A supplier to machine builders needs a three-jaw pneumatic parallel gripper with a spring-loaded centre pusher. The machine builders fit it to loading arms on lathes and assembly cells. It picks up round parts from outside or inside and centres them. On release it pushes them off the fingers, so that oily parts don't stick. It runs at up to 60 cycles a minute in coolant mist. The machine's control covers loss of air.

Buyers bring their own fingers and adapters and keep one kind of switch as a spare, so these interfaces are fixed:

- **Adapter:** flat face with three screws on a 45 mm circle, M4 from the front or M5 from behind. A 3 mm pin sits on the same circle, opposite one screw. The centre recess is 34 mm across and 11 mm deep, then a 31 H7 bore runs on.
- **Fingers:** 8 mm wide seat, two M4 screws 11.5 mm apart, 3 mm cross key.
- **Pusher pads:** M3.
- **Air:** M5 ports, 1 to 6 bar.
- **Switches:** 4 mm round, 20 mm long, for open and closed, supplied with the gripper. They must be changeable with the gripper on its arm.

| Target | Value |
|---|---|
| Yearly volume | 1,000 |
| Jaw stroke | 4 mm each |
| Grip per jaw, 5 bar, 30 mm ahead of the front face | 62 N closing, 77 N opening |
| Jaw speed | 80 mm/s |
| Payload, hanging, finger friction 0.2 | 0.5 kg |
| Repeatability of the gripped centre | 0.02 mm |
| Pusher | at least 4 mm; at least 5 N when out, at most 12 N pressed in |
| Length, pusher out | at most 110 mm |
| Circle swept by the open jaws, without fingers | at most 80 mm |
| Mass, without fingers | at most 600 g |
| Making cost | at most €180 |

The maker is a pneumatics firm with CNC lathes, mills, grinders and an assembly room. It has regular suppliers for castings, extrusions, mouldings, forgings, sheet work, springs, heat treatment and coatings.

---

**What the grip demands**

The hard case is closing at 5 bar, 30 mm out, with tired grease. I take a friction of 0.15. A finger force that far out tilts the jaw in its slide, and the slide friction takes part of the drive. The rated opening grip at 6 bar is 77 × 6/5 = 92 N, but fresh grease lets more force through. The model below is therefore loaded with what the 754 mm² on the opening side give without any friction: 452 N, or 452/(3 × tan 35°) = 215 N per jaw. Before release, jaws, guide and cam must still be checked for strength under it.

For the payload, three jaws at 62 N and a friction of 0.2 hold 37 N. The part weighs 5 N and the pressed-in pusher adds 10 N.

**One piston, one wedge**

The jaws must move together, so one piston on the centre line drives all three. Its three-armed cam carries slanted T-heads that run in slots in the jaws. The alternative is a bell crank per jaw. It adds three levers and three pins to make and fit, which counts against it at this cost aim.

With a 32 mm bore and a 16 mm piston rod, the closing area is π/4 × (32² − 16²) = 603 mm². That gives 302 N, or 101 N per jaw.

At 35° the wedge turns this into 101 × (cos 35° − 0.15 sin 35°)/(sin 35° + 0.15 cos 35°) = 106 N. With the jaws open, 17.9 mm of foot is left in the guide and the grip point is about 37 mm from the heads. Tilting friction is then 2 × 0.15 × 37/17.9 = 0.62 of the grip, which leaves 106/1.62 = 65 N before seal losses.

| Option | Closing grip by the same sum | Verdict |
|---|---|---|
| 32 bore, 35° | 65 N | chosen |
| 32 bore, 45° | 46 N | too weak |
| 32 bore, 25° | 94 N | 9.6 mm of piston travel; hits its stops at 172 mm/s instead of 114 |
| 25 bore, 35° | 31 N | too weak |
| Two 25 pistons in line | 63 N | a second head, stroke and wall add about 23 mm: 120 mm long |
| 40 bore, 35° | ample | leaves 0.25 mm to the 4.5 mm holes on the 45 mm circle |

**Slides that hold the tilt**

The body is 55 mm across, but the guide widens to 63 mm. At 55 mm only 13.9 mm of foot would stay in the slot when open, and the grip would drop to 59 N.

The guide is aluminium. It holds about 37 cm³, so steel would add some 190 g and take the gripper to about 720 g. Hard anodising gives it a wearing surface, and the jaws that run in it are hardened and ground. Slots milled at 8.04 and 6.04 mm, less 0.025 mm of coat, leave 0.045 mm of play round jaws of 7.97 and 5.97 mm. Grip force takes that play up the same way each time.

**A dry passage for the pusher**

The pusher rod has to cross the cylinder. If it ran straight through the piston, a pressurised seal would rub on it and work against a spring of only 6 N. A fixed stainless tube of 8 mm therefore passes through the piston, and the rod slides inside it without a seal. The tube costs 50 mm² of opening area, or 25 N at 5 bar. The remaining 754 mm² gives 377 N, and the sum above then gives 82 N of opening grip.

The spring sits in a housing behind the cylinder. It is 0.9 mm wire, 12.5 mm outside, with 4.5 active coils, for a rate of about 0.82 N/mm. Compressed from 21.5 to 14 mm it gives 6 N, and 5 mm further in it gives 10 N.

**Stops, seals and air**

The piston stops on the rear cap and, after 6.6 mm of travel, on the body's front wall. By nominal sizes 5.9 mm would do. But tolerances and coats at the stops can take 0.48 mm of the piston's travel, and play in the wedge and the guide 0.25 mm of the jaw's, so a jaw could stop at 3.54 mm. The longer travel leaves it 4.03 mm. The end plate is 1.2 mm thick and stays 0.4 mm clear of the cam; at 1.9 mm it would stand 0.3 mm in the cam's way.

Six NBR O-rings do the sealing. The moving ones are squeezed only 11 and 16%, so that the piston can start at 1 bar. A retaining ring holds the rear cap and air pressure keeps the cap against it. The body's bore steps down from 36 to 32 mm, so that no seal scrapes over the ring groove or the rear port's hole.

At 80 mm/s of jaw speed the piston needs 114 mm/s × 754 mm² = 86 cm³/s. Through a 1.6 mm drilling that is 43 m/s.

**Pieces made without tooling**

At 1,000 a year and €180, dies for a cast or extruded body would have little volume to pay for them, and bores and slots would still need machining. Bar stock it is.

| Piece | Material | Process | What it asks of the shape |
|---|---|---|---|
| Body, guide, pusher housing | aluminium 6061-T6 | turned, milled, hard anodised | round outlines, holes along or square to the axis |
| Piston, rear cap | aluminium 6061-T6 | turned, hard anodised | fits made in one chucking |
| Jaws | steel C45 | milled, hardened, ground | plane working faces |
| Cam | steel C45 | turned, milled, hardened, ground | heads open to the wheel |
| Centre tube | stainless 304 | cut from tube, turned, reamed, ground | one outside step |
| End plate | stainless 304 | laser-cut, countersunk | flat |
| Push rod | stainless 303 | turned, milled, ground, hard chromed | one diameter |
| Spring holder and cap | stainless 303 | turned | no milling |
| Spring | stainless 304 | coiled | closed ends |

The O-rings, retaining rings, screws, pins, magnet ring and switches are bought.

**Switches and leads**

A magnet ring in the piston works two switches in round grooves in the body. At the rear of each groove a window runs 12 mm into the body and 9.5 mm through the housing's flange. A 20 mm switch goes in and out sideways there, with the gripper still on its adapter. The leads leave at right angles, ahead of the mounting face. Both ports lie on the opposite side.

**Putting it together**

1. Press the pins into the body and fit the rod seal.
2. Start the greased jaws in the guide, each 6 mm out against an arm of the cam. Lower the cam; its heads draw the jaws home. Screw on the end plate.
3. Bolt this head to the body from the rear.
4. Push in the piston with its seals and magnet, and screw it onto the cam with a pin spanner and thread lock.
5. Add the tube, the rear cap and its retaining ring, then test for leaks.
6. Assemble the pusher in its housing, pass the rod through the tube and bolt the housing on.
7. Fit and set the switches.

The pusher housing comes off without opening the cylinder.

**Check against the brief**

| Target | Verdict |
|---|---|
| 1,000 a year | not shown: no piece needs its own die or mould, but the machine and assembly hours must still be worked out |
| Stroke 4 mm | met: (6.6 − 0.48) × 0.70 − 0.25 = 4.03 mm with all tolerances at their limits |
| Grip 62 / 77 N | to be tested: 65 / 82 N before seal losses, which may take 15 / 21 N of the piston's force; if they take more, the wedge needs a smaller angle |
| 80 mm/s | to be tested; the air passage is ample |
| Payload 0.5 kg | to be tested with the grip: 37 N held against 15 N |
| Repeatability 0.02 mm | to be tested |
| Pusher | met: 5 mm, 6 to 10 N |
| Length 110 mm | met: 97 mm |
| Swept circle 80 mm | met: 73.6 mm at the jaws' feet |
| Mass 600 g | to be tested: estimated at 530 g; weigh the first one |
| Working from 1 bar | to be tested |
| 60 cycles a minute in coolant mist | to be tested; wear of the open slides decides it |
| Given interfaces, switch change | met but for the pin hole: screws on 45 mm, boss 33 × 10.5 mm, 8 mm jaws with M4 at 11.5 mm and a 3 mm keyway, M3 rod, M5 ports, 21.5 mm window for a 20 mm switch. The pin hole is 3 H7 before the coat, so it must be masked or reamed afterwards |
| Cost €180 | not costed, which must be done before release; bar stock, O-rings and the single cam serve it |

Weak spots that remain:

- Closing grip has little margin once the grease ages. I plan fresh grease after 1 million cycles, still to be proved, which is only 280 hours at full rate.
- At a finger friction of 0.1 the grip holds 19 N against 15 N, so oily parts want form-fitting fingers or a lighter load.
- Nothing holds the part when the air fails; by the brief, the machine's control covers that.
- The slides are open to chips. The jaws have a groove for a dust cover, but none is fitted. If the slides wear too fast in the test, one must be added.

design.py (build123d, millimetres) builds the pieces and their assembly, and ends with product, the parts list, where each made piece names the folder of its shop programs. Its other words: bodies: what moves as one, the first standing still; joins: how the copies of a body hold; joints: a tree, each at 0 in the pose drawn; stops: copies that meet at the end of a range; loops: pins that close a linkage; springs: their two ends; cables: drawn only; order: each copy with the way it comes from, and how far; show: about six seconds of the product at work; stands: false if it is held, hung or bolted down; mounted: what a wall, door or bench holds; along: threaded on before the wire is fixed; yearly: how many are made in a year; spec: the ratings, loads, sizes and flows of such a product; aside: pushed off its place meanwhile; drives: what moves each axis; tools: tool points with their payload; tolerances: datums, sizes and fits that matter, by piece. Part 1 of 2:

FILE: design.py
"""Three-jaw through-hole air gripper, bore 32, with a spring centre pusher."""

import math

from build123d import *


# Common sizes
EDGE = 0.3  # broken edges
LEAD = 0.5  # lead-in of seats and pilots
SEAM = 0.4  # chamfer to each side of a joint in the stack
RAMP, RAMP_H = 0.5, 1.4  # 20 degree lead-in for a seal: its depth a side, and its length
RUN = 0.06  # play of the push rod and the cam's pilot, taken off the shaft
SEAT = 0.1  # play of anodised spigots and rods; the coats take up half of it
FLOAT = 0.3  # end play behind a retaining ring; air or spring holds each cap back on its ring
M2, M2_5, M3, M4, M5 = (2, 0.4), (2.5, 0.45), (3, 0.5), (4, 0.7), (5, 0.8)  # diameter, pitch
TAP_ROOM = 3  # pitches drilled beyond a blind thread
SINK = 0.2  # chamfer at the mouth of a hole

# Motion
STROKE = 4  # of each jaw
WEDGE = 35  # slope of the cam's heads against the axis
RATIO = math.tan(math.radians(WEDGE))  # of a jaw's travel to the piston's
HEAD_PLAY = 0.1  # of the cam's heads in the jaws' T-slots, both ground
LOST = 0.25  # of a jaw's travel at most: 0.16 of play across the heads, and 0.08 along the axis in the guide
LIFT_SHORT = 0.5  # of the piston's travel at most, by the tolerances and coats of its stops
LIFT = round((STROKE + LOST) / RATIO + LIFT_SHORT, 1)  # of the piston
THROW = round(LIFT * RATIO, 2)  # of the wedge, which loses its play at each reversal
PUSH = 5  # of the push rod
JAWS, JAW_ANGLE = 3, 270
JAW_ANGLES = [(JAW_ANGLE + k * 360 // JAWS) % 360 for k in range(JAWS)]

# The stack, from the floor
BODY_D = 55
HOUSING_H, BODY_H, GUIDE_H = 22, 36, 18.5
BODY_Z = HOUSING_H
GUIDE_Z = BODY_Z + BODY_H
FACE_Z = GUIDE_Z + GUIDE_H

# Holes along the stack
BOLT_R = 22.5
MOUNT_ANGLE = 90
MOUNT_D, MOUNT_BORE, MOUNT_BORE_H = 4.5, 7.5, 8  # ISO 273 clearance for M4 from the front; M5 thread in the pusher's flange
BOLT_CLEAR, BOLT_BORE = 3.4, 6  # for ISO 4762 M3
GUIDE_BOLT_R, GUIDE_BOLT_L, GUIDE_BOLT_SEAT = 23, 35, 7  # under the jaws, put in from the rear
HOUSING_BOLT_ANGLE, HOUSING_BOLT_L, HOUSING_BOLT_SEAT, HOUSING_BOLT_THREAD = 10, 12, 3.5, 7.5
PIN_D, PIN_L, PIN_IN, PIN_HOLE_H = 3, 8, 4.5, 6  # ISO 2338
GUIDE_PIN_ANGLE, HOUSING_PIN_ANGLE = 0, 180  # each clocks its piece on the body
PIN_PRESS = 2.98  # reamed in the body
PIN_SLOT_W, PIN_SLOT_L, PIN_SLOT_H = 3.04, 4, 4  # radial, in the body's neighbours: the spigot alone centres them
ADAPTER_PIN_ANGLE = JAW_ANGLE  # 3 H7 hole in the mounting face

# O-rings: bore and cord
PISTON_SEAL, ROD_SEAL, TUBE_SEAL = (28, 2), (15.5, 2), (7.5, 1.5)
CAP_GASKET, CAM_GASKET = (32.5, 1.5), (10.5, 1.5)
GLAND = {2: (1.78, 2.65), 1.5: (1.26, 2)}  # depth and width of a sliding seal's groove for each cord: squeezed 11 and 16%, to stroke at 1 bar
GASKET_GLAND = (1.2, 2)  # and of a gasket's: squeezed 20%

# DIN 472 retaining rings: bore, thickness, groove diameter, groove width, lug, back, plier hole, gap
CAP_RING = (36, 1.5, 38, 1.6, 5.4, 3.5, 2.5, 7)
PUSHER_RING = (20, 1, 21, 1.1, 4.2, 2.3, 2, 5)

# Centre tube and push rod
TUBE_D, TUBE_BORE = 8, 6
TUBE_GROUND_D = TUBE_D - RUN / 2
TUBE_NOSE_D, TUBE_PROUD = 7.4, 7
TUBE_FLOAT = 0.3  # under the end plate; the cone that stops it there also leads it into its seal
ROD_D, ROD_PROUD = TUBE_BORE - RUN, 20.5
ROD_FLATS, ROD_FLATS_H, ROD_FLATS_ANGLE = 5, 3.5, -30
ROD_THREAD_H = 6.5  # M3 at both ends
ROD_CLEAR = 6.5

# Rear cap
MOUTH_D = CAP_RING[0]  # wider than the cap's gasket, which passes the circlip groove untouched
CAP_SEAT_D = MOUTH_D - 2 * RAMP
CAP_RING_Z = 2.5
CAP_RIM_H, CAP_H, CAP_BOSS_D, CAP_FLOOR, CAP_TUBE_SEAT = 4.3, 7, 20, 2, 8.1
CAP_Z = BODY_Z + CAP_RING_Z + CAP_RING[1]
CAP_GASKET_GROOVE = (CAP_SEAT_D - 2 * GASKET_GLAND[0], 1.5, GASKET_GLAND[1])  # diameter, start, width
TUBE_GASKET_GROOVE = (TUBE_D + 2 * GASKET_GLAND[0], 3.7, GASKET_GLAND[1])

# Body
BORE, BORE_H = 32, 30.5
MOUTH_H = CAP_RING_Z + CAP_RING[3]
CAP_SEAT_H = CAP_RING_Z + CAP_RING[1] + CAP_RIM_H + FLOAT
PORT_RELIEF_D, PORT_RELIEF_END = BORE + 2 * RAMP, 11.5  # the opening port ends here, clear of the piston seal as it goes in
STEM_D = 16  # piston rod
SPIGOT_D, SPIGOT_H = 24, 2  # centres the guide
CAP_RING_GROOVE = (CAP_RING[2], CAP_RING_Z, CAP_RING[3])
ROD_SEAL_GROOVE = (STEM_D - SEAT + 2 * GLAND[2][0], 33, GLAND[2][1])
PORT_SPREAD, OPEN_PORT_Z, CLOSE_PORT_Z = 20, 9, 29.5  # the closing port's passage stays clear of the piston's head
PORT_SPOT_D, PORT_SPOT_H, PORT_SINK_D = 10, 1, 6
PORT_THREAD_H, PORT_DRILL_H, PORT_PASSAGE = 5.5, 7, 1.6
OPEN_PASSAGE_RISE = 1.2  # off the port's centre, past the cap's shoulder
PORTS = [(JAW_ANGLE + PORT_SPREAD, OPEN_PORT_Z, OPEN_PASSAGE_RISE), (JAW_ANGLE - PORT_SPREAD, CLOSE_PORT_Z, 0)]  # ISO 16030 M5
SWITCH_ANGLES = [angle - 180 for angle, *_ in PORTS]
SWITCH_R, SWITCH_GROOVE_D, SWITCH_SLOT = 23, 4.2, 2.8  # round groove for 4 mm cylinder switches
SWITCH_NOTCH, SWITCH_NOTCH_H = 5, 12  # with the flange's notch, a window: a switch is changed from the side, the gripper left on its arm

# Guide
GUIDE_D, GUIDE_NECK_H, GUIDE_CHAMFER = 63, 3, 1.8
GUIDE_BORE, SPIGOT_ROOM = 19, 0.2
SLIDE_Z = 8  # floor of the T-slots
WAY_W, WAY_H = 8, 6  # nominal sizes of a jaw's neck and foot
WAY_OVER, WAY_UNDER = 0.04, 0.03  # the slots are milled over, of which the hard anodising takes 0.025; the jaws are ground under, within h9
SLOT_W, TEE_W, TEE_H, RELIEF_H = WAY_W + WAY_OVER, 14.4, WAY_H + WAY_OVER, 0.6
POCKET_END, POCKET_Z, POCKET_CORNER = 20.5, 3.5, 3.3  # room for the cam's arms

# End plate
PLATE_D, PLATE_T, PLATE_GAP = 34, 1.2, 0.2  # thin, to leave the cam its room
PLATE_HOLE, NOTCH_R, NOTCH_W, NOTCH_CORNER = 7.5, 10.3, 8.6, 0.5
PLATE_SCREW_R, PLATE_CLEAR, PLATE_SINK_D = 12, 2.9, 5
SCREW_HEAD_D, SCREW_HEAD_H, SCREW_DOME, SCREW_L = 4.7, 1.5, 0.6, 8  # ISO 7047 M2.5
SCREW_CROSS, SCREW_CROSS_W, SCREW_CROSS_H = 3, 0.6, 1.6
SCREW_Z = FACE_Z - (PLATE_SINK_D - M2_5[0]) / 2 + SCREW_HEAD_H
PLATE_THREAD_H = 7

# Jaw: its origin lies under the inner face of its neck
JAW_R, JAW_L, JAW_H = 11.5, 20, 19.5
JAW_W, FOOT_W, FOOT_H, FOOT_EDGE = WAY_W - WAY_UNDER, 14, WAY_H - WAY_UNDER, 0.4
FOOT_NOSE = 2.5  # reaches in under the end plate
JAW_Z = GUIDE_Z + SLIDE_Z + (TEE_H - FOOT_H) / 2
BOOT_GROOVE_DROP, BOOT_GROOVE_W, BOOT_GROOVE_H = 3, 2.3, 1  # for the lip of a dust cover
KEY_W, KEY_H, KEY_OVER = 3, 2, 0.01  # keyway that locates a finger, ground into the middle of H9
FINGER_PITCH, FINGER_THREAD_H = 11.5, 8
HOOK_W, HOOK_T, HOOK_GAP, LIP_T = 8.4, 3, 3.6, 2.1  # slanted T-slot
HOOK_FLARE_AT, HOOK_FLARE_L, HOOK_FLARE = 6.5, 3.5, 1.3  # up the slope, the lips part to lead the cam's web in

# Piston
PISTON_Z = CAP_Z + CAP_H
PISTON_PLAY, CAM_GAP = 0.15, 0.5  # in the bore, and under the cam's arms
PISTON_D, PISTON_HEAD_H, PISTON_BOSS_D, PISTON_BORE = BORE - PISTON_PLAY, 11, 22, TUBE_D + 0.2
PISTON_BOSS_H = BODY_Z + BORE_H - LIFT - PISTON_Z
CAM_Z = GUIDE_Z + POCKET_Z + CAM_GAP
PISTON_H = CAM_Z - PISTON_Z
PISTON_SEAL_GROOVE = (BORE - 2 * GLAND[2][0], 2.2, GLAND[2][1])
PISTON_SEAL_STRETCH = (PISTON_SEAL_GROOVE[0] - PISTON_SEAL[0]) / 2  # as fitted, it presses on the groove's floor and on the bore alike
MAGNET_D, MAGNET_BORE, MAGNET_H, MAGNET_SLIT = 31, 26, 3, 0.5  # the slit lets it open over the piston's land
MAGNET_GROOVE = (MAGNET_BORE, 6.3, 3.15)
TUBE_SEAL_GROOVE = (TUBE_GROUND_D + 2 * GLAND[1.5][0], 2, GLAND[1.5][1])
CAM_THREAD = (12, 1)
SOCKET_D, SOCKET_H, SOCKET_THREAD_H = 13, 3.5, 18
SPANNER_R, SPANNER_D, SPANNER_H = 11, 2.5, 3  # holes for a pin spanner

# Cam: its origin lies on its shoulder
CAM_D, CAM_H, CAM_BORE, CAM_STEM_L, CAM_PILOT_H = 35, 6.3, 8.4, 16.5, 1.3
ARM_W, ARM_ROOT, WEB_W, UNDERCUT_W = 7, 4.2, 3.2, 2.5
CAM_THREAD_LEAD = 0.7
HEAD_T = HOOK_T - HEAD_PLAY
HEAD_R = 18  # where the middle of a head meets the shoulder's plane
HOOK_X = HEAD_R - (JAW_Z - CAM_Z) * RATIO - JAW_R  # and where it meets a jaw's sole
HOOKING_OUT = CAM_D / 2 - JAW_R  # a jaw that is pushed against an arm's tip stands so far out, with its slot under the head
HOOKING_RISE = HOOKING_OUT / RATIO  # and the head lands in it so far above its place
CAM_GASKET_GROOVE = (SOCKET_D - 2 * GASKET_GLAND[0], -CAM_PILOT_H - GASKET_GLAND[1], GASKET_GLAND[1])

# Pusher
PILOT_D, PILOT_H, BOSS_D, FLANGE_Z = 31, 2, 33, 12.5
PILOT_UNDER = 0.03  # the pilot is turned under, and is 31 h9 once anodised, for an adapter's H7 bore
HOUSING_SPIGOT_H = 2
PUSHER_SEAT_D, PUSHER_RING_Z = PUSHER_RING[0], 1.5
PUSHER_RING_GROOVE = (PUSHER_RING[2], PUSHER_RING_Z, PUSHER_RING[3])
SPRING_CAP_T, SPRING_CAP_BOSS_H, SPRING_GUIDE_D = 2, 1.5, 10
SPRING_CAP_Z = PUSHER_RING_Z + PUSHER_RING[1]
SPRING_Z = SPRING_CAP_Z + SPRING_CAP_T
SPRING_WIRE, SPRING_D, SPRING_COILS, SPRING_FREE, SPRING_L = 0.9, 12.5, 4.5, 21.5, 14  # 6 N at rest, 10 N pressed in
SPRING_BORE = 16
HOLDER_D, HOLDER_FLANGE, HOLDER_SOCKET_H, HOLDER_WEB, ROD_BOLT_L = 15, 2, 3, 2.5, 8
HOLDER_TOP = SPRING_Z + SPRING_L + HOLDER_FLANGE
HOLDER_Z = SPRING_Z + SPRING_CAP_BOSS_H + PUSH
HOLDER_H = HOLDER_TOP - HOLDER_Z
ROD_Z = HOLDER_TOP - HOLDER_SOCKET_H
ROD_L = FACE_Z + ROD_PROUD - ROD_Z
TUBE_Z = CAP_Z + CAP_FLOOR
TUBE_L = FACE_Z + TUBE_PROUD - TUBE_Z
TUBE_SHOULDER = FACE_Z - PLATE_T - TUBE_FLOAT - TUBE_Z

# Switches
SWITCH_D, SWITCH_L, SWITCH_RIB_W, SWITCH_RIB_H = 4, 20, 2.6, 2.8
SWITCH_SENSE, SWITCH_SCREW_Z, SWITCH_SCREW_L, SWITCH_LEAD_D = 14, 17.5, 4, 2.6
SWITCH_OUTLET_H, SWITCH_OUTLET_L, SWITCH_LEAD_L = 6, 4, 12  # moulded strain relief, square to the groove
SWITCH_LIFT, SWITCH_SCREW_R = 0.13, 25  # the set screw lifts the switch against the groove's lips
MAGNET_Z = PISTON_Z + MAGNET_GROOVE[1]
SWITCH_ZS = [MAGNET_Z + MAGNET_H / 2 + lift - SWITCH_SENSE for lift in (0, LIFT)]

# Turned outlines, from the rear to the front: diameter, height, chamfer at that corner
HOUSING_SKIN = [(PILOT_D - PILOT_UNDER, 0, EDGE), (PILOT_D - PILOT_UNDER, PILOT_H), (BOSS_D, PILOT_H, LEAD), (BOSS_D, FLANGE_Z), (BODY_D, FLANGE_Z, EDGE), (BODY_D, HOUSING_H, SEAM),
                (MOUTH_D - SEAT, HOUSING_H), (MOUTH_D - SEAT, HOUSING_H + HOUSING_SPIGOT_H, LEAD)]
HOUSING_BORE = [(PUSHER_SEAT_D, 0, EDGE), (PUSHER_SEAT_D, SPRING_Z + FLOAT), (SPRING_BORE, SPRING_Z + FLOAT, EDGE), (SPRING_BORE, HOLDER_TOP),
                (ROD_CLEAR, HOLDER_TOP), (ROD_CLEAR, HOUSING_H + HOUSING_SPIGOT_H, EDGE)]
BODY_SKIN = [(BODY_D, 0, SEAM), (BODY_D, BODY_H, SEAM), (SPIGOT_D - SEAT, BODY_H), (SPIGOT_D - SEAT, BODY_H + SPIGOT_H, LEAD)]
BODY_BORE = [(MOUTH_D, 0, EDGE), (MOUTH_D, MOUTH_H), (CAP_SEAT_D, MOUTH_H + RAMP_H), (CAP_SEAT_D, CAP_SEAT_H), (PORT_RELIEF_D, CAP_SEAT_H), (PORT_RELIEF_D, PORT_RELIEF_END),
             (BORE, PORT_RELIEF_END + RAMP_H), (BORE, BORE_H), (STEM_D, BORE_H, LEAD), (STEM_D, BODY_H + SPIGOT_H, EDGE)]
GUIDE_SKIN = [(BODY_D, 0, SEAM), (BODY_D, GUIDE_NECK_H), (GUIDE_D, GUIDE_NECK_H, SEAM), (GUIDE_D, GUIDE_H, GUIDE_CHAMFER)]
GUIDE_HOLLOW = [(SPIGOT_D, 0, EDGE), (SPIGOT_D, SPIGOT_H + SPIGOT_ROOM), (GUIDE_BORE, SPIGOT_H + SPIGOT_ROOM), (GUIDE_BORE, GUIDE_H - PLATE_T),
                (PLATE_D + 2 * PLATE_GAP, GUIDE_H - PLATE_T), (PLATE_D + 2 * PLATE_GAP, GUIDE_H)]
CAP_SKIN = [(CAP_SEAT_D - SEAT, 0), (CAP_SEAT_D - SEAT, CAP_RIM_H, EDGE), (CAP_BOSS_D, CAP_RIM_H), (CAP_BOSS_D, CAP_H, EDGE)]
CAP_BORE = [(ROD_CLEAR, 0, EDGE), (ROD_CLEAR, CAP_FLOOR), (CAP_TUBE_SEAT, CAP_FLOOR), (CAP_TUBE_SEAT, CAP_H, EDGE)]
PISTON_SKIN = [(PISTON_D, 0, EDGE), (PISTON_D, PISTON_HEAD_H, LEAD), (PISTON_BOSS_D, PISTON_HEAD_H), (PISTON_BOSS_D, PISTON_BOSS_H, EDGE),
               (STEM_D - SEAT, PISTON_BOSS_H), (STEM_D - SEAT, PISTON_H - RAMP_H), (STEM_D - SEAT - 2 * RAMP, PISTON_H)]
PISTON_HOLLOW = [(PISTON_BORE, 0, EDGE), (PISTON_BORE, PISTON_H - SOCKET_THREAD_H - TAP_ROOM * CAM_THREAD[1]),
                 (CAM_THREAD[0] - CAM_THREAD[1], PISTON_H - SOCKET_THREAD_H - TAP_ROOM * CAM_THREAD[1]), (CAM_THREAD[0] - CAM_THREAD[1], PISTON_H - SOCKET_THREAD_H),
                 (CAM_THREAD[0], PISTON_H - SOCKET_THREAD_H), (CAM_THREAD[0], PISTON_H - SOCKET_H), (SOCKET_D, PISTON_H - SOCKET_H), (SOCKET_D, PISTON_H, EDGE)]
CAM_SKIN = [(CAM_THREAD[0], -CAM_STEM_L, CAM_THREAD_LEAD), (CAM_THREAD[0], CAM_GASKET_GROOVE[1] + EDGE), (SOCKET_D - RUN, CAM_GASKET_GROOVE[1] + EDGE), (SOCKET_D - RUN, 0), (CAM_D, 0, LEAD), (CAM_D, CAM_H)]
CAM_HOLLOW = [(CAM_BORE, -CAM_STEM_L, SINK), (CAM_BORE, CAM_H, SINK)]
TUBE_SKIN = [(TUBE_GROUND_D, 0, EDGE), (TUBE_GROUND_D, TUBE_SHOULDER - LEAD), (TUBE_NOSE_D, TUBE_SHOULDER), (TUBE_NOSE_D, TUBE_L, SINK)]
TUBE_HOLLOW = [(TUBE_BORE, 0, EDGE), (TUBE_BORE, TUBE_L)]
ROD_SKIN = [(ROD_D, 0, EDGE), (ROD_D, ROD_L, EDGE)]
HOLDER_SKIN = [(SPRING_GUIDE_D, 0, LEAD), (SPRING_GUIDE_D, HOLDER_H - HOLDER_FLANGE), (HOLDER_D, HOLDER_H - HOLDER_FLANGE), (HOLDER_D, HOLDER_H, LEAD)]
HOLDER_BORE = [(BOLT_BORE, 0), (BOLT_BORE, HOLDER_H - HOLDER_SOCKET_H - HOLDER_WEB), (BOLT_CLEAR, HOLDER_H - HOLDER_SOCKET_H - HOLDER_WEB),
               (BOLT_CLEAR, HOLDER_H - HOLDER_SOCKET_H), (TUBE_BORE, HOLDER_H - HOLDER_SOCKET_H), (TUBE_BORE, HOLDER_H, EDGE)]
SPRING_CAP_SKIN = [(PUSHER_SEAT_D - 2 * SEAT, 0), (PUSHER_SEAT_D - 2 * SEAT, SPRING_CAP_T, EDGE), (SPRING_GUIDE_D, SPRING_CAP_T), (SPRING_GUIDE_D, SPRING_CAP_T + SPRING_CAP_BOSS_H, LEAD)]
SPRING_CAP_VENT = 2

BELOW = (Align.CENTER, Align.CENTER, Align.MAX)
ABOVE = (Align.CENTER, Align.CENTER, Align.MIN)
FROM_REAR = Rot(X=180)


def polar(radius, angle, z=0):
    return (radius * math.cos(math.radians(angle)), radius * math.sin(math.radians(angle)), z)


def half_section(skin, bore):
    """The face that a turned piece is revolved from, with its corners chamfered."""
    corners = [*skin, *reversed(bore)]
    with BuildSketch(mode=Mode.PRIVATE) as section:
        Polygon(*[(corner[0] / 2, corner[1]) for corner in corners], align=None)
        for d, z, size in (corner for corner in corners if len(corner) == 3):
            chamfer(section.vertices().sort_by_distance((d / 2, z, 0))[0], size)
    return Plane.XZ * section.sketch


def groove_section(groove, mouth_d):
    """The face of a square groove that opens at the diameter mouth_d."""
    floor_d, start, width = groove
    with BuildSketch(mode=Mode.PRIVATE) as section:
        with Locations((min(floor_d, mouth_d) / 2, start)):
            Rectangle(abs(floor_d - mouth_d) / 2, width, align=Align.MIN)
    return Plane.XZ * section.sketch


def tapped_hole(thread, depth):
    """A blind thread with its chamfer and the drilled room under it, at the current locations."""
    d, pitch = thread
    CounterSinkHole(d / 2, d / 2 + SINK, depth, 90)
    Hole((d - pitch) / 2, depth + TAP_ROOM * pitch)


def pin_slot():
    """The room of a slot for a clocking pin, along X under z = 0, with its chamfer."""
    with BuildPart(mode=Mode.PRIVATE) as slot:
        with BuildSketch():
            SlotOverall(PIN_SLOT_L + 2 * SINK, PIN_SLOT_W + 2 * SINK)
        extrude(amount=-SINK, taper=45)
        with BuildSketch():
            SlotOverall(PIN_SLOT_L, PIN_SLOT_W)
        extrude(amount=-PIN_SLOT_H)
    return slot.part


def switch_notches():
    """The faces of the notches through which the switches go in."""
    with BuildSketch(mode=Mode.PRIVATE) as notches:
        with Locations(*[Rot(Z=angle) * Pos(SWITCH_R + SWITCH_NOTCH, 0) for angle in SWITCH_ANGLES]):
            SlotCenterToCenter(2 * SWITCH_NOTCH, SWITCH_NOTCH)
    return notches.sketch


def wedge_plane(x):
    """The middle plane of a wedge that meets z = 0 at x: its X runs down the slope, its Z points up and out."""
    return Plane(origin=(x, 0, 0), x_dir=(math.sin(math.radians(WEDGE)), 0, -math.cos(math.radians(WEDGE))),
                 z_dir=(math.cos(math.radians(WEDGE)), 0, math.sin(math.radians(WEDGE))))


def make_body():
    with BuildPart() as body:
        revolve(half_section(BODY_SKIN, BODY_BORE), Axis.Z)
        revolve(groove_section(CAP_RING_GROOVE, BORE), Axis.Z, mode=Mode.SUBTRACT)
        revolve(groove_section(ROD_SEAL_GROOVE, STEM_D), Axis.Z, mode=Mode.SUBTRACT)
        with PolarLocations(BOLT_R, JAWS, MOUNT_ANGLE):
            Hole(MOUNT_D / 2)
        with PolarLocations(GUIDE_BOLT_R, JAWS, JAW_ANGLE), Locations(FROM_REAR):
            CounterBoreHole(BOLT_CLEAR / 2, BOLT_BORE / 2, GUIDE_BOLT_SEAT)
        with PolarLocations(BOLT_R, JAWS, HOUSING_BOLT_ANGLE), Locations(FROM_REAR):
            tapped_hole(M3, HOUSING_BOLT_THREAD)
        with Locations(Pos(polar(BOLT_R, HOUSING_PIN_ANGLE)) * FROM_REAR, Pos(polar(BOLT_R, GUIDE_PIN_ANGLE, BODY_H))):
            CounterSinkHole(PIN_PRESS / 2, PIN_D / 2 + SINK, PIN_HOLE_H, 90)
        with BuildSketch():  # switch grooves
            with Locations(*[Rot(Z=angle) * Pos(SWITCH_R, 0) for angle in SWITCH_ANGLES]):
                Circle(SWITCH_GROOVE_D / 2)
                Rectangle(BODY_D / 2, SWITCH_SLOT, align=(Align.MIN, Align.CENTER))
        extrude(amount=BODY_H, mode=Mode.SUBTRACT)
        extrude(switch_notches(), amount=SWITCH_NOTCH_H, mode=Mode.SUBTRACT)
        for angle, z, rise in PORTS:
            with Locations(Plane(origin=polar(BODY_D / 2 - PORT_SPOT_H, angle, z), x_dir=(0, 0, 1), z_dir=polar(1, angle))):
                Cylinder(PORT_SPOT_D / 2, 2 * PORT_SPOT_H, align=ABOVE, mode=Mode.SUBTRACT)
                CounterSinkHole(M5[0] / 2, PORT_SINK_D / 2, PORT_THREAD_H, 90)
                Hole((M5[0] - M5[1]) / 2, PORT_DRILL_H)
                with Locations((rise, 0)):
                    Hole(PORT_PASSAGE / 2, (BODY_D - BORE) / 2)
    return body.part


def make_guide():
    with BuildPart() as guide:
        revolve(half_section(GUIDE_SKIN, GUIDE_HOLLOW), Axis.Z)
        for angle in JAW_ANGLES:
            with BuildSketch(Plane(origin=(0, 0, SLIDE_Z), x_dir=polar(1, angle + 90), z_dir=polar(1, angle))) as slot:
                Rectangle(TEE_W, TEE_H, align=(Align.CENTER, Align.MIN))
                with Locations((0, -RELIEF_H)):
                    Rectangle(SLOT_W, GUIDE_H, align=(Align.CENTER, Align.MIN))
                chamfer(slot.vertices().sort_by_distance((0, TEE_H, 0))[:2], EDGE)  # clears the root of the jaw's neck
            extrude(amount=GUIDE_D / 2 + 1, mode=Mode.SUBTRACT)
        with BuildSketch(Plane.XY.offset(POCKET_Z)):  # pockets for the cam's arms
            with PolarLocations(POCKET_END / 2, JAWS, JAW_ANGLE):
                RectangleRounded(POCKET_END, SLOT_W, POCKET_CORNER)
        extrude(amount=SLIDE_Z - POCKET_Z, mode=Mode.SUBTRACT)
        with Locations((0, 0, GUIDE_H)), PolarLocations(BOLT_R, JAWS, MOUNT_ANGLE):
            CounterSinkHole(MOUNT_BORE / 2, MOUNT_BORE / 2 + SEAM, MOUNT_BORE_H, 90)
            Hole(MOUNT_D / 2)
        with Locations((0, 0, GUIDE_H - PLATE_T)), PolarLocations(PLATE_SCREW_R, JAWS, MOUNT_ANGLE):
            tapped_hole(M2_5, PLATE_THREAD_H)
        with PolarLocations(GUIDE_BOLT_R, JAWS, JAW_ANGLE), Locations(FROM_REAR):
            CounterSinkHole(M3[0] / 2, M3[0] / 2 + SINK, SLIDE_Z, 90)
        with Locations(Rot(Z=GUIDE_PIN_ANGLE) * Pos(X=BOLT_R) * FROM_REAR):
            add(pin_slot(), mode=Mode.SUBTRACT)
    return guide.part


def make_jaw():
    with BuildPart() as jaw:
        with BuildSketch(Plane.YZ.offset(-FOOT_NOSE)) as foot:
            Rectangle(FOOT_W, FOOT_H, align=(Align.CENTER, Align.MIN))
            chamfer(foot.vertices(), FOOT_EDGE)
        extrude(amount=FOOT_NOSE + JAW_L)
        with BuildSketch(Plane.XY.offset(FOOT_H)), Locations((JAW_L / 2, 0)):
            RectangleRounded(JAW_L, JAW_W, EDGE)
        extrude(amount=JAW_H - FOOT_H)
        with BuildSketch(Plane.XY.offset(JAW_H - BOOT_GROOVE_DROP)), Locations((JAW_L / 2, 0)):
            Rectangle(JAW_L, WAY_W)
            RectangleRounded(JAW_L - 2 * BOOT_GROOVE_H, WAY_W - 2 * BOOT_GROOVE_H, BOOT_GROOVE_H / 2, mode=Mode.SUBTRACT)
        extrude(amount=-BOOT_GROOVE_W, mode=Mode.SUBTRACT)
        with Locations((JAW_L / 2, 0, JAW_H)):
            Box(KEY_W + KEY_OVER, WAY_W, KEY_H, align=BELOW, mode=Mode.SUBTRACT)
            chamfer(jaw.edges().group_by(Axis.Z)[-1], SINK)
            with GridLocations(FINGER_PITCH, 0, 2, 1):
                tapped_hole(M4, FINGER_THREAD_H)
        with Locations(wedge_plane(HOOK_X)):  # slanted T-slot for the cam's head
            Box(JAW_L, HOOK_W, HOOK_T, mode=Mode.SUBTRACT)
            Box(JAW_L, HOOK_GAP, 2 * HOOK_T, align=BELOW, mode=Mode.SUBTRACT)
        with BuildSketch(wedge_plane(HOOK_X)), Locations((-HOOK_FLARE_AT, 0)):
            Polygon((0, HOOK_GAP / 2), (-HOOK_FLARE_L, HOOK_GAP / 2 + HOOK_FLARE), (-HOOK_FLARE_L, -HOOK_GAP / 2 - HOOK_FLARE), (0, -HOOK_GAP / 2), align=None)
        extrude(amount=-2 * HOOK_T, mode=Mode.SUBTRACT)
        split(bisect_by=wedge_plane(HOOK_X).offset(-HOOK_T / 2 - LIP_T), keep=Keep.TOP)
    return jaw.part


def make_cam():
    with BuildPart() as cam:
        revolve(half_section(CAM_SKIN, CAM_HOLLOW), Axis.Z)
        revolve(groove_section(CAM_GASKET_GROOVE, SOCKET_D), Axis.Z, mode=Mode.SUBTRACT)
        with BuildSketch(mode=Mode.PRIVATE) as star:
            Circle(STEM_D / 2)
            with PolarLocations(CAM_D / 2, JAWS):
                Rectangle(CAM_D, ARM_W)
            fillet(star.vertices().sort_by_distance((0, 0, 0))[:2 * JAWS], ARM_ROOT)
        with BuildSketch():
            Circle(CAM_D / 2 + 1)
            add(star.sketch, mode=Mode.SUBTRACT)
        extrude(amount=CAM_H, mode=Mode.SUBTRACT)
        with PolarLocations(0, JAWS), Locations(wedge_plane(HEAD_R)):
            with Locations((0, 0, HEAD_T / 2)):  # the face that spreads a jaw
                Box(CAM_D, FOOT_W, CAM_H, align=ABOVE, mode=Mode.SUBTRACT)
            with Locations((0, 0, -HEAD_T / 2)), GridLocations(0, WEB_W + CAM_H, 1, 2):  # the undercuts that draw it in
                Box(CAM_D, CAM_H, UNDERCUT_W, align=BELOW, mode=Mode.SUBTRACT)
    return cam.part


def make_piston():
    with BuildPart() as piston:
        revolve(half_section(PISTON_SKIN, PISTON_HOLLOW), Axis.Z)
        revolve(groove_section(PISTON_SEAL_GROOVE, BORE), Axis.Z, mode=Mode.SUBTRACT)
        revolve(groove_section(MAGNET_GROOVE, BORE), Axis.Z, mode=Mode.SUBTRACT)
        revolve(groove_section(TUBE_SEAL_GROOVE, TUBE_D), Axis.Z, mode=Mode.SUBTRACT)
        with PolarLocations(SPANNER_R, 2):
            Hole(SPANNER_D / 2, SPANNER_H)
    return piston.part


def make_rear_cap():
    with BuildPart() as cap:
        revolve(half_section(CAP_SKIN, CAP_BORE), Axis.Z)
        revolve(groove_section(CAP_GASKET_GROOVE, CAP_SEAT_D), Axis.Z, mode=Mode.SUBTRACT)
        revolve(groove_section(TUBE_GASKET_GROOVE, TUBE_D), Axis.Z, mode=Mode.SUBTRACT)
    return cap.part


def make_centre_tube():
    with BuildPart() as tube:
        revolve(half_section(TUBE_SKIN, TUBE_HOLLOW), Axis.Z)
    return tube.part


def make_end_plate():
    with BuildPart() as plate:
        with BuildSketch():
            Circle(PLATE_D / 2)
            Circle(PLATE_HOLE / 2, mode=Mode.SUBTRACT)
            with PolarLocations(NOTCH_R + JAW_L / 2, JAWS, JAW_ANGLE):
                RectangleRounded(JAW_L, NOTCH_W, NOTCH_CORNER, mode=Mode.SUBTRACT)
        extrude(amount=PLATE_T)
        with Locations((0, 0, PLATE_T)), PolarLocations(PLATE_SCREW_R, JAWS, MOUNT_ANGLE):
            CounterSinkHole(PLATE_CLEAR / 2, PLATE_SINK_D / 2, counter_sink_angle=90)
    return plate.part


def make_pusher_housing():
    with BuildPart() as housing:
        revolve(half_section(HOUSING_SKIN, HOUSING_BORE), Axis.Z)
        revolve(groove_section(PUSHER_RING_GROOVE, PUSHER_SEAT_D), Axis.Z, mode=Mode.SUBTRACT)
        with Locations((0, 0, FLANGE_Z)):
            with PolarLocations(BOLT_R, JAWS, MOUNT_ANGLE), Locations(FROM_REAR):  # mounting threads
                CounterSinkHole(M5[0] / 2, M5[0] / 2 + SINK, counter_sink_angle=90)
            with PolarLocations(BOLT_R, JAWS, HOUSING_BOLT_ANGLE), Locations(FROM_REAR):
                CounterBoreHole(BOLT_CLEAR / 2, BOLT_BORE / 2, HOUSING_BOLT_SEAT)
            with Locations(polar(BOLT_R, ADAPTER_PIN_ANGLE)), Locations(FROM_REAR):
                CounterSinkHole(PIN_D / 2, PIN_D / 2 + SINK, PIN_HOLE_H, 90)
        with Locations(Rot(Z=HOUSING_PIN_ANGLE) * Pos(BOLT_R, 0, HOUSING_H)):
            add(pin_slot(), mode=Mode.SUBTRACT)
        extrude(switch_notches(), amount=HOUSING_H, mode=Mode.SUBTRACT)
    return housing.part


def make_push_rod():
    with BuildPart() as rod:
        revolve(half_section(ROD_SKIN, [(0, 0), (0, ROD_L)]), Axis.Z)
        with Locations(FROM_REAR, Pos(Z=ROD_L)):
            tapped_hole(M3, ROD_THREAD_H)
        with Locations((0, 0, ROD_L)), PolarLocations(ROD_FLATS, 2):
            Box(ROD_FLATS, TUBE_BORE, ROD_FLATS_H, align=BELOW, mode=Mode.SUBTRACT)
    return rod.part


def make_spring_holder():
    with BuildPart() as holder:
        revolve(half_section(HOLDER_SKIN, HOLDER_BORE), Axis.Z)
    return holder.part


def make_spring_cap():
    with BuildPart() as cap:
        revolve(half_section(SPRING_CAP_SKIN, [(SPRING_CAP_VENT, 0), (SPRING_CAP_VENT, SPRING_CAP_T + SPRING_CAP_BOSS_H)]), Axis.Z)
    return cap.part


def make_spring():
    """The room that the coils take, as fitted."""
    with BuildPart() as spring:
        with BuildSketch():
            Circle(SPRING_D / 2)
            Circle(SPRING_D / 2 - SPRING_WIRE, mode=Mode.SUBTRACT)
        extrude(amount=SPRING_L)
    return spring.part


def make_o_ring(size, stretch=0):
    bore, cord = size
    with BuildPart() as ring:
        Torus((bore + stretch + cord) / 2, cord / 2)
    return ring.part


def make_magnet():
    with BuildPart() as magnet:
        with BuildSketch():
            Circle(MAGNET_D / 2)
            Circle(MAGNET_BORE / 2, mode=Mode.SUBTRACT)
            Rectangle(MAGNET_D, MAGNET_SLIT, align=(Align.MIN, Align.CENTER), mode=Mode.SUBTRACT)
        extrude(amount=MAGNET_H)
    return magnet.part


def make_retaining_ring(size):
    """DIN 472, sprung into its groove."""
    _, thickness, groove_d, _, lug, back, hole, gap = size
    outer = groove_d / 2
    reach, across = outer - lug + hole, gap / 2 + hole
    turn = math.asin(across / reach)
    with BuildPart() as ring:
        with BuildSketch() as flat:
            Circle(outer + back)
            with Locations((0, -0.2 * back)):
                Circle(outer - 0.8 * back, mode=Mode.SUBTRACT)  # off centre: the ring thins towards its lugs
            with Locations(Rot(Z=math.degrees(turn))), Locations((-gap / 4, -outer)):
                Rectangle(2 * hole + gap / 2, 2 * lug)
            mirror(about=Plane.YZ)
            Circle(outer, mode=Mode.INTERSECT)
            Rectangle(gap, groove_d, align=(Align.CENTER, Align.MAX), mode=Mode.SUBTRACT)
            fillet(flat.vertices(), 0.2 * back)
            with Locations(*[(side * across, -reach * math.cos(turn)) for side in (-1, 1)]):
                Circle(hole / 2, mode=Mode.SUBTRACT)
        extrude(amount=thickness)
    return ring.part


def make_cap_screw(length):
    """ISO 4762 M3."""
    head_d, head_h, key, key_h = 5.5, 3, 2.5, 1.6
    with BuildPart() as screw:
        Cylinder(head_d / 2, head_h, align=ABOVE)
        Cylinder(M3[0] / 2, length, align=BELOW)
        chamfer(screw.edges().group_by(Axis.Z)[0] + screw.edges().group_by(Axis.Z)[-1], EDGE)
        with BuildSketch(Plane.XY.offset(head_h)):
            RegularPolygon(key / 2, 6, major_radius=False)
        extrude(amount=-key_h, mode=Mode.SUBTRACT)
    return screw.part


def make_plate_screw():
    """ISO 7047, raised countersunk with a cross recess; the dome begins at z = 0."""
    head, shank = SCREW_HEAD_D / 2, M2_5[0] / 2
    with BuildPart() as screw:
        with BuildSketch(Plane.XZ):
            with BuildLine():
                Polyline((0, SCREW_DOME), (0, -SCREW_L), (shank - EDGE, -SCREW_L), (shank, EDGE - SCREW_L), (shank, -SCREW_HEAD_H), (head, head - shank - SCREW_HEAD_H), (head, 0))
                TangentArc((0, SCREW_DOME), (head, 0), tangent=(1, 0))
            make_face()
        revolve(axis=Axis.Z)
        for plane in (Plane.XZ, Plane.YZ):
            with BuildSketch(plane), Locations((0, SCREW_DOME)):
                Polygon((-SCREW_CROSS / 2, 0), (-SCREW_CROSS_W, -SCREW_CROSS_H), (SCREW_CROSS_W, -SCREW_CROSS_H), (SCREW_CROSS / 2, 0), align=None)
            extrude(amount=SCREW_CROSS_W / 2, both=True, mode=Mode.SUBTRACT)
    return screw.part


def make_pin():
    """ISO 2338."""
    with BuildPart() as pin:
        Cylinder(PIN_D / 2, PIN_L, align=ABOVE)
        chamfer(pin.edges().filter_by(GeomType.CIRCLE), EDGE)
    return pin.part


def make_switch():
    with BuildPart() as switch:
        with BuildSketch():
            Circle(SWITCH_D / 2)
            Rectangle(SWITCH_RIB_H, SWITCH_RIB_W, align=(Align.MIN, Align.CENTER))
        extrude(amount=SWITCH_L)
        chamfer(switch.edges().group_by(Axis.Z)[-1], EDGE)
        Box(SWITCH_OUTLET_H, SWITCH_RIB_W, SWITCH_OUTLET_L, align=(Align.MIN, Align.CENTER, Align.MIN))
        with Locations(Plane(origin=(SWITCH_RIB_H, 0, SWITCH_SCREW_Z), z_dir=(1, 0, 0))):
            Hole(M2[0] / 2)
    return switch.part


def make_set_screw():
    """ISO 4026 M2."""
    key, key_h, point = 0.9, 1.2, 0.24
    with BuildPart() as screw:
        Cylinder(M2[0] / 2, SWITCH_SCREW_L, align=BELOW)
        chamfer(screw.edges().group_by(Axis.Z)[0], point)
        with BuildSketch():
            RegularPolygon(key / 2, 6, major_radius=False)
        extrude(amount=-key_h, mode=Mode.SUBTRACT)
    return screw.part


def in_groove(z, groove):
    """The place of an O-ring in a groove of the piece that stands at z."""
    return Pos(Z=z + groove[1] + groove[2] / 2)


def three(radius, start, z):
    return [Pos(Z=z) * place for place in PolarLocations(radius, JAWS, start).locations]

if __name__ == "__main__":
    jaw, pin, plate_screw, switch, set_screw = make_jaw(), make_pin(), make_plate_screw(), make_switch(), make_set_screw()
    guide_bolt, housing_bolt = make_cap_screw(GUIDE_BOLT_L), make_cap_screw(HOUSING_BOLT_L)
    switches = [Rot(Z=angle) * Pos(Z=z) for angle, z in zip(SWITCH_ANGLES, SWITCH_ZS)]
    assembly = Compound(children=[
        Pos(Z=BODY_Z) * make_body(),  # Body-1
        Pos(Z=GUIDE_Z) * make_guide(),  # Guide-1
        *[Rot(Z=angle) * Pos(JAW_R, 0, JAW_Z) * jaw for angle in JAW_ANGLES],  # Jaw
        Pos(Z=CAM_Z) * Rot(Z=JAW_ANGLE) * make_cam(),  # Cam-1
        Pos(Z=PISTON_Z) * make_piston(),  # Piston-1
        Pos(Z=MAGNET_Z) * make_magnet(),  # Magnet-1
        Pos(Z=TUBE_Z) * make_centre_tube(),  # Centre tube-1
        Pos(Z=CAP_Z) * make_rear_cap(),  # Rear cap-1
        Pos(Z=BODY_Z + CAP_RING_Z) * make_retaining_ring(CAP_RING),  # Cap circlip-1
        Pos(Z=FACE_Z - PLATE_T) * make_end_plate(),  # End plate-1
        *[place * plate_screw for place in three(PLATE_SCREW_R, MOUNT_ANGLE, SCREW_Z)],  # Plate screw
        *[place * FROM_REAR * guide_bolt for place in three(GUIDE_BOLT_R, JAW_ANGLE, BODY_Z + GUIDE_BOLT_SEAT)],  # Guide bolt
        Pos(polar(BOLT_R, GUIDE_PIN_ANGLE, GUIDE_Z - PIN_IN)) * pin,  # Parallel pin-1
        Pos(polar(BOLT_R, HOUSING_PIN_ANGLE, BODY_Z + PIN_IN - PIN_L)) * pin,  # Parallel pin-2
        in_groove(PISTON_Z, PISTON_SEAL_GROOVE) * make_o_ring(PISTON_SEAL, PISTON_SEAL_STRETCH),  # Piston seal-1
        in_groove(BODY_Z, ROD_SEAL_GROOVE) * make_o_ring(ROD_SEAL),  # Rod seal-1
        in_groove(PISTON_Z, TUBE_SEAL_GROOVE) * make_o_ring(TUBE_SEAL),  # Tube seal-1
        in_groove(CAP_Z, CAP_GASKET_GROOVE) * make_o_ring(CAP_GASKET),  # Cap gasket-1
        in_groove(CAP_Z, TUBE_GASKET_GROOVE) * make_o_ring(TUBE_SEAL),  # Tube gasket-1
        in_groove(CAM_Z, CAM_GASKET_GROOVE) * make_o_ring(CAM_GASKET),  # Cam gasket-1
        Pos(Z=0) * make_pusher_housing(),  # Pusher housing-1
        *[place * FROM_REAR * housing_bolt for place in three(BOLT_R, HOUSING_BOLT_ANGLE, FLANGE_Z + HOUSING_BOLT_SEAT)],  # Housing bolt
        Pos(Z=ROD_Z) * Rot(Z=ROD_FLATS_ANGLE) * make_push_rod(),  # Push rod-1
        Pos(Z=HOLDER_Z) * make_spring_holder(),  # Spring holder-1
        Pos(Z=ROD_Z - HOLDER_WEB) * FROM_REAR * make_cap_screw(ROD_BOLT_L),  # Rod bolt-1
        Pos(Z=SPRING_Z) * make_spring(),  # Spring-1
        Pos(Z=SPRING_CAP_Z) * make_spring_cap(),  # Spring cap-1
        Pos(Z=PUSHER_RING_Z) * make_retaining_ring(PUSHER_RING),  # Pusher circlip-1
        *[place * Pos(X=SWITCH_R + SWITCH_LIFT) * switch for place in switches],  # Position sensor
        *[place * Pos(SWITCH_SCREW_R, 0, SWITCH_SCREW_Z) * Rot(Y=90) * set_screw for place in switches],  # Sensor screw
    ])

UP, DOWN = [0, 0, 1], [0, 0, -1]
ALUMINIUM, STAINLESS, ANODISED = "aluminium 6061-T6", "stainless steel 303", "satin anodised aluminium"
JAW_NAMES = [f"jaw {k + 1}" for k in range(JAWS)]
RATED_BAR, MOST_BAR, GRIP_REACH, CLOSING_GRIP = 5, 6, 30, 62
CLOSING_AREA = math.pi / 4 * (BORE**2 - STEM_D**2)
OPENING_AREA = math.pi / 4 * (BORE**2 - TUBE_D**2)
JAW_SPEED = 80
GENERAL, SEAL_RA, GASKET_RA, SLIDE_RA = "ISO 2768-fH", 0.4, 0.8, 0.8
MILLED_BAND, GROUND_BAND, HOOK_BAND = 0.012, 0.005, 0.015  # plus or minus, on each face of a slide and of the wedge


def copies(name, count=JAWS):
    return [f"{name}-{k + 1}" for k in range(count)]


def thread(size, male, start, end):
    return {"male": male, "d": size[0], "pitch": size[1], "from": start, "to": end}


def fit(d, z, size, ra=None):
    """A diameter about the piece's axis."""
    return {"at": [d / 2, 0, z], "size": size, **({"ra": ra} if ra else {})}


def groove_fit(groove, size):
    return fit(groove[0], groove[1] + groove[2] / 2, size)


def faces(place, points, band):
    """Plane faces, each by a point on it as seen from place."""
    return [{"at": [round(value, 3) for value in (place * Pos(*point)).position], "place": band, "ra": SLIDE_RA} for point in points]


def pin_slot_faces(angle, z):
    return faces(Rot(Z=angle), [(BOLT_R, side * PIN_SLOT_W / 2, z) for side in (1, -1)], MILLED_BAND)


def o_ring(size):
    return {"bought": f"ORING {size[0]}x{size[1]}", "material": "rubber NBR", "finish": "black rubber"}


def retaining_ring(size, grams):
    return {"bought": f"bore circlip DIN 472 {size[0]} x {size[1]}, groove {size[2]} x {size[3]}", "material": "spring steel", "finish": "nickel", "grams": grams, "flexible": True}


product = {
    "name": "Three-jaw pneumatic parallel gripper with spring centre pusher",
    "yearly": 1000,
    "pieces": {
        "Body": {"folder": "body", "material": ALUMINIUM, "finish": ANODISED},
        "Guide": {"folder": "guide", "material": ALUMINIUM, "finish": ANODISED},
        "Jaw": {"folder": "jaw", "material": "steel C45", "finish": "blackened steel"},  # its ground faces are bright
        "Cam": {"folder": "cam", "material": "steel C45", "finish": "blackened steel",
                "threads": [thread(CAM_THREAD, True, [0, 0, -CAM_STEM_L], [0, 0, CAM_GASKET_GROOVE[1]])]},
        "Piston": {"folder": "piston", "material": ALUMINIUM, "finish": ANODISED,
                   "threads": [thread(CAM_THREAD, False, [0, 0, PISTON_H - SOCKET_H], [0, 0, PISTON_H - SOCKET_THREAD_H])]},
        "Centre tube": {"folder": "centre_tube", "material": "stainless steel 304", "finish": "stainless steel"},
        "Rear cap": {"folder": "rear_cap", "material": ALUMINIUM, "finish": ANODISED},
        "End plate": {"folder": "end_plate", "material": "stainless steel 304", "finish": "stainless steel"},
        "Pusher housing": {"folder": "pusher_housing", "material": ALUMINIUM, "finish": ANODISED},
        "Push rod": {"folder": "push_rod", "material": STAINLESS, "finish": "hard chrome"},
        "Spring holder": {"folder": "spring_holder", "material": STAINLESS, "finish": "stainless steel"},
        "Spring cap": {"folder": "spring_cap", "material": STAINLESS, "finish": "stainless steel"},
        "Spring": {"folder": "spring", "material": "stainless steel 304", "finish": "stainless steel"},
        "Magnet": {"bought": f"slit rubber-bonded NdFeB magnet ring {MAGNET_D} x {MAGNET_BORE} x {MAGNET_H}, magnetised along its axis", "material": "rubber NBR", "finish": "dark brown rubber", "grams": 3.4},
        "Piston seal": o_ring(PISTON_SEAL),
        "Rod seal": o_ring(ROD_SEAL),
        "Tube seal": o_ring(TUBE_SEAL),
        "Cap gasket": o_ring(CAP_GASKET),
        "Tube gasket": o_ring(TUBE_SEAL),
        "Cam gasket": o_ring(CAM_GASKET),  # holds no air: it keeps coolant out of the cam's thread
        "Cap circlip": retaining_ring(CAP_RING, 3.4),
        "Pusher circlip": retaining_ring(PUSHER_RING, 0.9),
        "Plate screw": {"bought": f"raised countersunk screw ISO 7047 M2.5 x {SCREW_L}, cross recess", "material": "steel", "finish": "nickel", "grams": 0.4,
                        "threads": [thread(M2_5, True, [0, 0, -SCREW_HEAD_H], [0, 0, -SCREW_L])]},
        "Guide bolt": {"bought": f"ISO4762 M3x{GUIDE_BOLT_L}", "finish": "zinc steel"},
        "Housing bolt": {"bought": f"ISO4762 M3x{HOUSING_BOLT_L}", "finish": "zinc steel"},
        "Rod bolt": {"bought": f"ISO4762 M3x{ROD_BOLT_L}", "finish": "zinc steel"},
        "Parallel pin": {"bought": f"ISO2338 {PIN_D}x{PIN_L}", "finish": "stainless steel"},
        "Position sensor": {"bought": "solid-state magnetic cylinder sensor for a 4 mm round groove, PNP, 24 V DC 10 mA, with 0.5 m 3-wire lead at right angles and M8 plug", "material": "PBT", "finish": "black plastic", "grams": 1.5,
                            "threads": [thread(M2, False, [SWITCH_RIB_H, 0, SWITCH_SCREW_Z], [-SWITCH_D / 2, 0, SWITCH_SCREW_Z])]},
        "Sensor screw": {"bought": f"ISO4026 M2x{SWITCH_SCREW_L}"},
    },
    # Sizes hold before the coat, and Ra on the finished piece. A coated slot leaves its jaw 0.045 of play, 0.01 to 0.08 at the limits;
    # the piston's head keeps 0.1 at least, and its rod, the rear cap and both spigots 0.05.
    "tolerances": {
        "Body": {"general": GENERAL, "datums": [polar(BOLT_R, HOUSING_PIN_ANGLE, BODY_H), [BORE / 2, 0, BODY_H / 2]], "features": [
            fit(BORE, BODY_H / 2, "H8", SEAL_RA),
            fit(STEM_D, BODY_H + SPIGOT_H / 2, "H8"),
            fit(SPIGOT_D - SEAT, BODY_H + SPIGOT_H / 2, "h8"),
            fit(MOUTH_D, CAP_RING_Z / 2, "H8"),
            fit(CAP_SEAT_D, CAP_SEAT_H - CAP_RIM_H / 2, "H8", GASKET_RA),
            groove_fit(ROD_SEAL_GROOVE, "H9")]},
        "Guide": {"general": GENERAL, "datums": [polar(BOLT_R, HOUSING_PIN_ANGLE), [SPIGOT_D / 2, 0, SPIGOT_H / 2]], "features": [
            fit(SPIGOT_D, SPIGOT_H / 2, "H8"),
            *pin_slot_faces(GUIDE_PIN_ANGLE, PIN_SLOT_H / 2),
            *[face for angle in JAW_ANGLES for side in (1, -1) for face in faces(Rot(Z=angle) * Pos(BOLT_R, 0, SLIDE_Z), [
                (0, side * SLOT_W / 2, TEE_H + 2), (0, side * (SLOT_W + TEE_W) / 4, 0), (0, side * (SLOT_W + TEE_W) / 4, TEE_H)], MILLED_BAND)]]},
        "Jaw": {"general": GENERAL, "datums": [[JAW_L / 2, 0, 0], [JAW_L / 2, JAW_W / 2, JAW_H / 2]], "features": [
            *faces(Pos(X=JAW_L / 2), [(0, -JAW_W / 2, JAW_H / 2), *[(0, side * (JAW_W + FOOT_W) / 4, FOOT_H) for side in (1, -1)]], GROUND_BAND),
            *faces(Pos(JAW_L / 2, 0, JAW_H - KEY_H / 2), [(side * (KEY_W + KEY_OVER) / 2, 0, 0) for side in (1, -1)], GROUND_BAND),
            *faces(wedge_plane(HOOK_X).location * Pos(X=-HOOK_FLARE_AT / 2), [(0, 0, HOOK_T / 2), *[(0, side * (HOOK_GAP + HOOK_W) / 4, -HOOK_T / 2) for side in (1, -1)]], HOOK_BAND)]},
        "Cam": {"general": GENERAL, "datums": [[(SOCKET_D + STEM_D) / 4, 0, 0], [(SOCKET_D - RUN) / 2, 0, -CAM_PILOT_H / 2]], "features": [
            fit(SOCKET_D - RUN, -CAM_PILOT_H / 2, "h9"),
            *[face for arm in PolarLocations(0, JAWS).locations for face in faces(arm * wedge_plane(HEAD_R).location * Pos(X=-CAM_H * 2 / 3), [
                (0, 0, HEAD_T / 2), *[(0, side * (WEB_W + ARM_W) / 4, -HEAD_T / 2) for side in (1, -1)]], HOOK_BAND)]]},
        "Piston": {"general": GENERAL, "features": [
            fit(STEM_D - SEAT, (PISTON_BOSS_H + PISTON_H) / 2, "h8", SEAL_RA),
            *[fit(PISTON_D, z, "h8") for z in (PISTON_SEAL_GROOVE[1] / 2, MAGNET_GROOVE[1] - LEAD, PISTON_HEAD_H - 2 * LEAD)],
            fit(SOCKET_D, PISTON_H - SOCKET_H / 2, "H8"),
            groove_fit(PISTON_SEAL_GROOVE, "h9"),
            groove_fit(TUBE_SEAL_GROOVE, "H9")]},
        "Rear cap": {"general": GENERAL, "features": [
            *[fit(CAP_SEAT_D - SEAT, z, "h8") for z in (CAP_GASKET_GROOVE[1] / 2, CAP_RIM_H - LEAD)],
            *[fit(CAP_TUBE_SEAT, z, "H8") for z in (CAP_FLOOR + LEAD, CAP_H - LEAD)],
            groove_fit(CAP_GASKET_GROOVE, "h9"),
            groove_fit(TUBE_GASKET_GROOVE, "H9")]},
        "Pusher housing": {"general": GENERAL, "datums": [polar(BOLT_R, JAW_ANGLE, HOUSING_H), [(MOUTH_D - SEAT) / 2, 0, HOUSING_H + HOUSING_SPIGOT_H / 2]], "features": [
            fit(MOUTH_D - SEAT, HOUSING_H + HOUSING_SPIGOT_H / 2, "h8"),
            fit(PILOT_D - PILOT_UNDER, PILOT_H / 2, "h8"),
            {"at": polar(BOLT_R, ADAPTER_PIN_ANGLE, FLANGE_Z + PIN_HOLE_H / 2), "size": "H7"},
            *pin_slot_faces(HOUSING_PIN_ANGLE, HOUSING_H - PIN_SLOT_H / 2)]},
        "Centre tube": {"general": GENERAL, "features": [fit(TUBE_GROUND_D, TUBE_L / 2, "h7", SEAL_RA), fit(TUBE_BORE, TUBE_L / 2, "H8")]},
        "Push rod": {"general": GENERAL, "features": [fit(ROD_D, ROD_L / 2, "h7", SEAL_RA)]},
    },
    "bodies": {
        "frame": ["Body-1"],
        "piston": ["Piston-1", "Cam-1", "Magnet-1", "Piston seal-1", "Tube seal-1", "Cam gasket-1"],
        **{name: [copy] for name, copy in zip(JAW_NAMES, copies("Jaw"))},
        "pusher": ["Push rod-1", "Spring holder-1", "Rod bolt-1"],
    },
    # The glue is medium thread lock, which the bolts and plate screws get too
    "joins": [*[[pin, "Body-1", "press"] for pin in copies("Parallel pin", 2)], ["Cam-1", "Piston-1", "glue"]],
    "joints": [
        {"name": "piston", "type": "slide", "on": "frame", "moves": "piston", "at": [0, 0, PISTON_Z], "axis": UP, "range": [0, LIFT]},
        *[{"name": name, "type": "slide", "on": "frame", "moves": name, "at": polar(JAW_R + JAW_L / 2, angle, JAW_Z + FOOT_H / 2), "axis": polar(1, angle), "range": [0, THROW]}
          for name, angle in zip(JAW_NAMES, JAW_ANGLES)],
        {"name": "pusher", "type": "slide", "on": "frame", "moves": "pusher", "at": [0, 0, GUIDE_Z], "axis": DOWN, "range": [0, PUSH]},  # the rod is also free to turn
    ],
    "loops": [{"between": [name, "piston"], "type": "slot", "at": polar(JAW_R + HOOK_X, angle, JAW_Z), "axis": polar(1, angle + 90),
               "along": polar(math.sin(math.radians(WEDGE)), angle, -math.cos(math.radians(WEDGE)))} for name, angle in zip(JAW_NAMES, JAW_ANGLES)],
    "stops": [
        {"joint": "piston", "at": 0, "between": ["Piston-1", "Rear cap-1"]},
        {"joint": "piston", "at": LIFT, "between": ["Piston-1", "Body-1"]},
        {"joint": "pusher", "at": 0, "between": ["Spring holder-1", "Pusher housing-1"]},
        {"joint": "pusher", "at": PUSH, "between": ["Spring holder-1", "Spring cap-1"]},
    ],
    "springs": [{"copy": "Spring-1", "from": ["frame", [0, 0, SPRING_Z]], "to": ["pusher", [0, 0, SPRING_Z + SPRING_L]]}],
    "drives": [{"joint": "piston", "by": ["Body-1", "Piston-1"], "rated": round(CLOSING_AREA * RATED_BAR / 10), "peak": round(CLOSING_AREA * MOST_BAR / 10), "speed": round(JAW_SPEED / RATIO), "brake": False}],
    # Hanging, the payload and the pressed-in pusher pull with 15 N; at the rated grip, fingers with a friction of 0.2 hold 37 N.
    "tools": [{"on": "Guide-1", "at": [0, 0, FACE_Z + GRIP_REACH], "payload_kg": 0.5}],
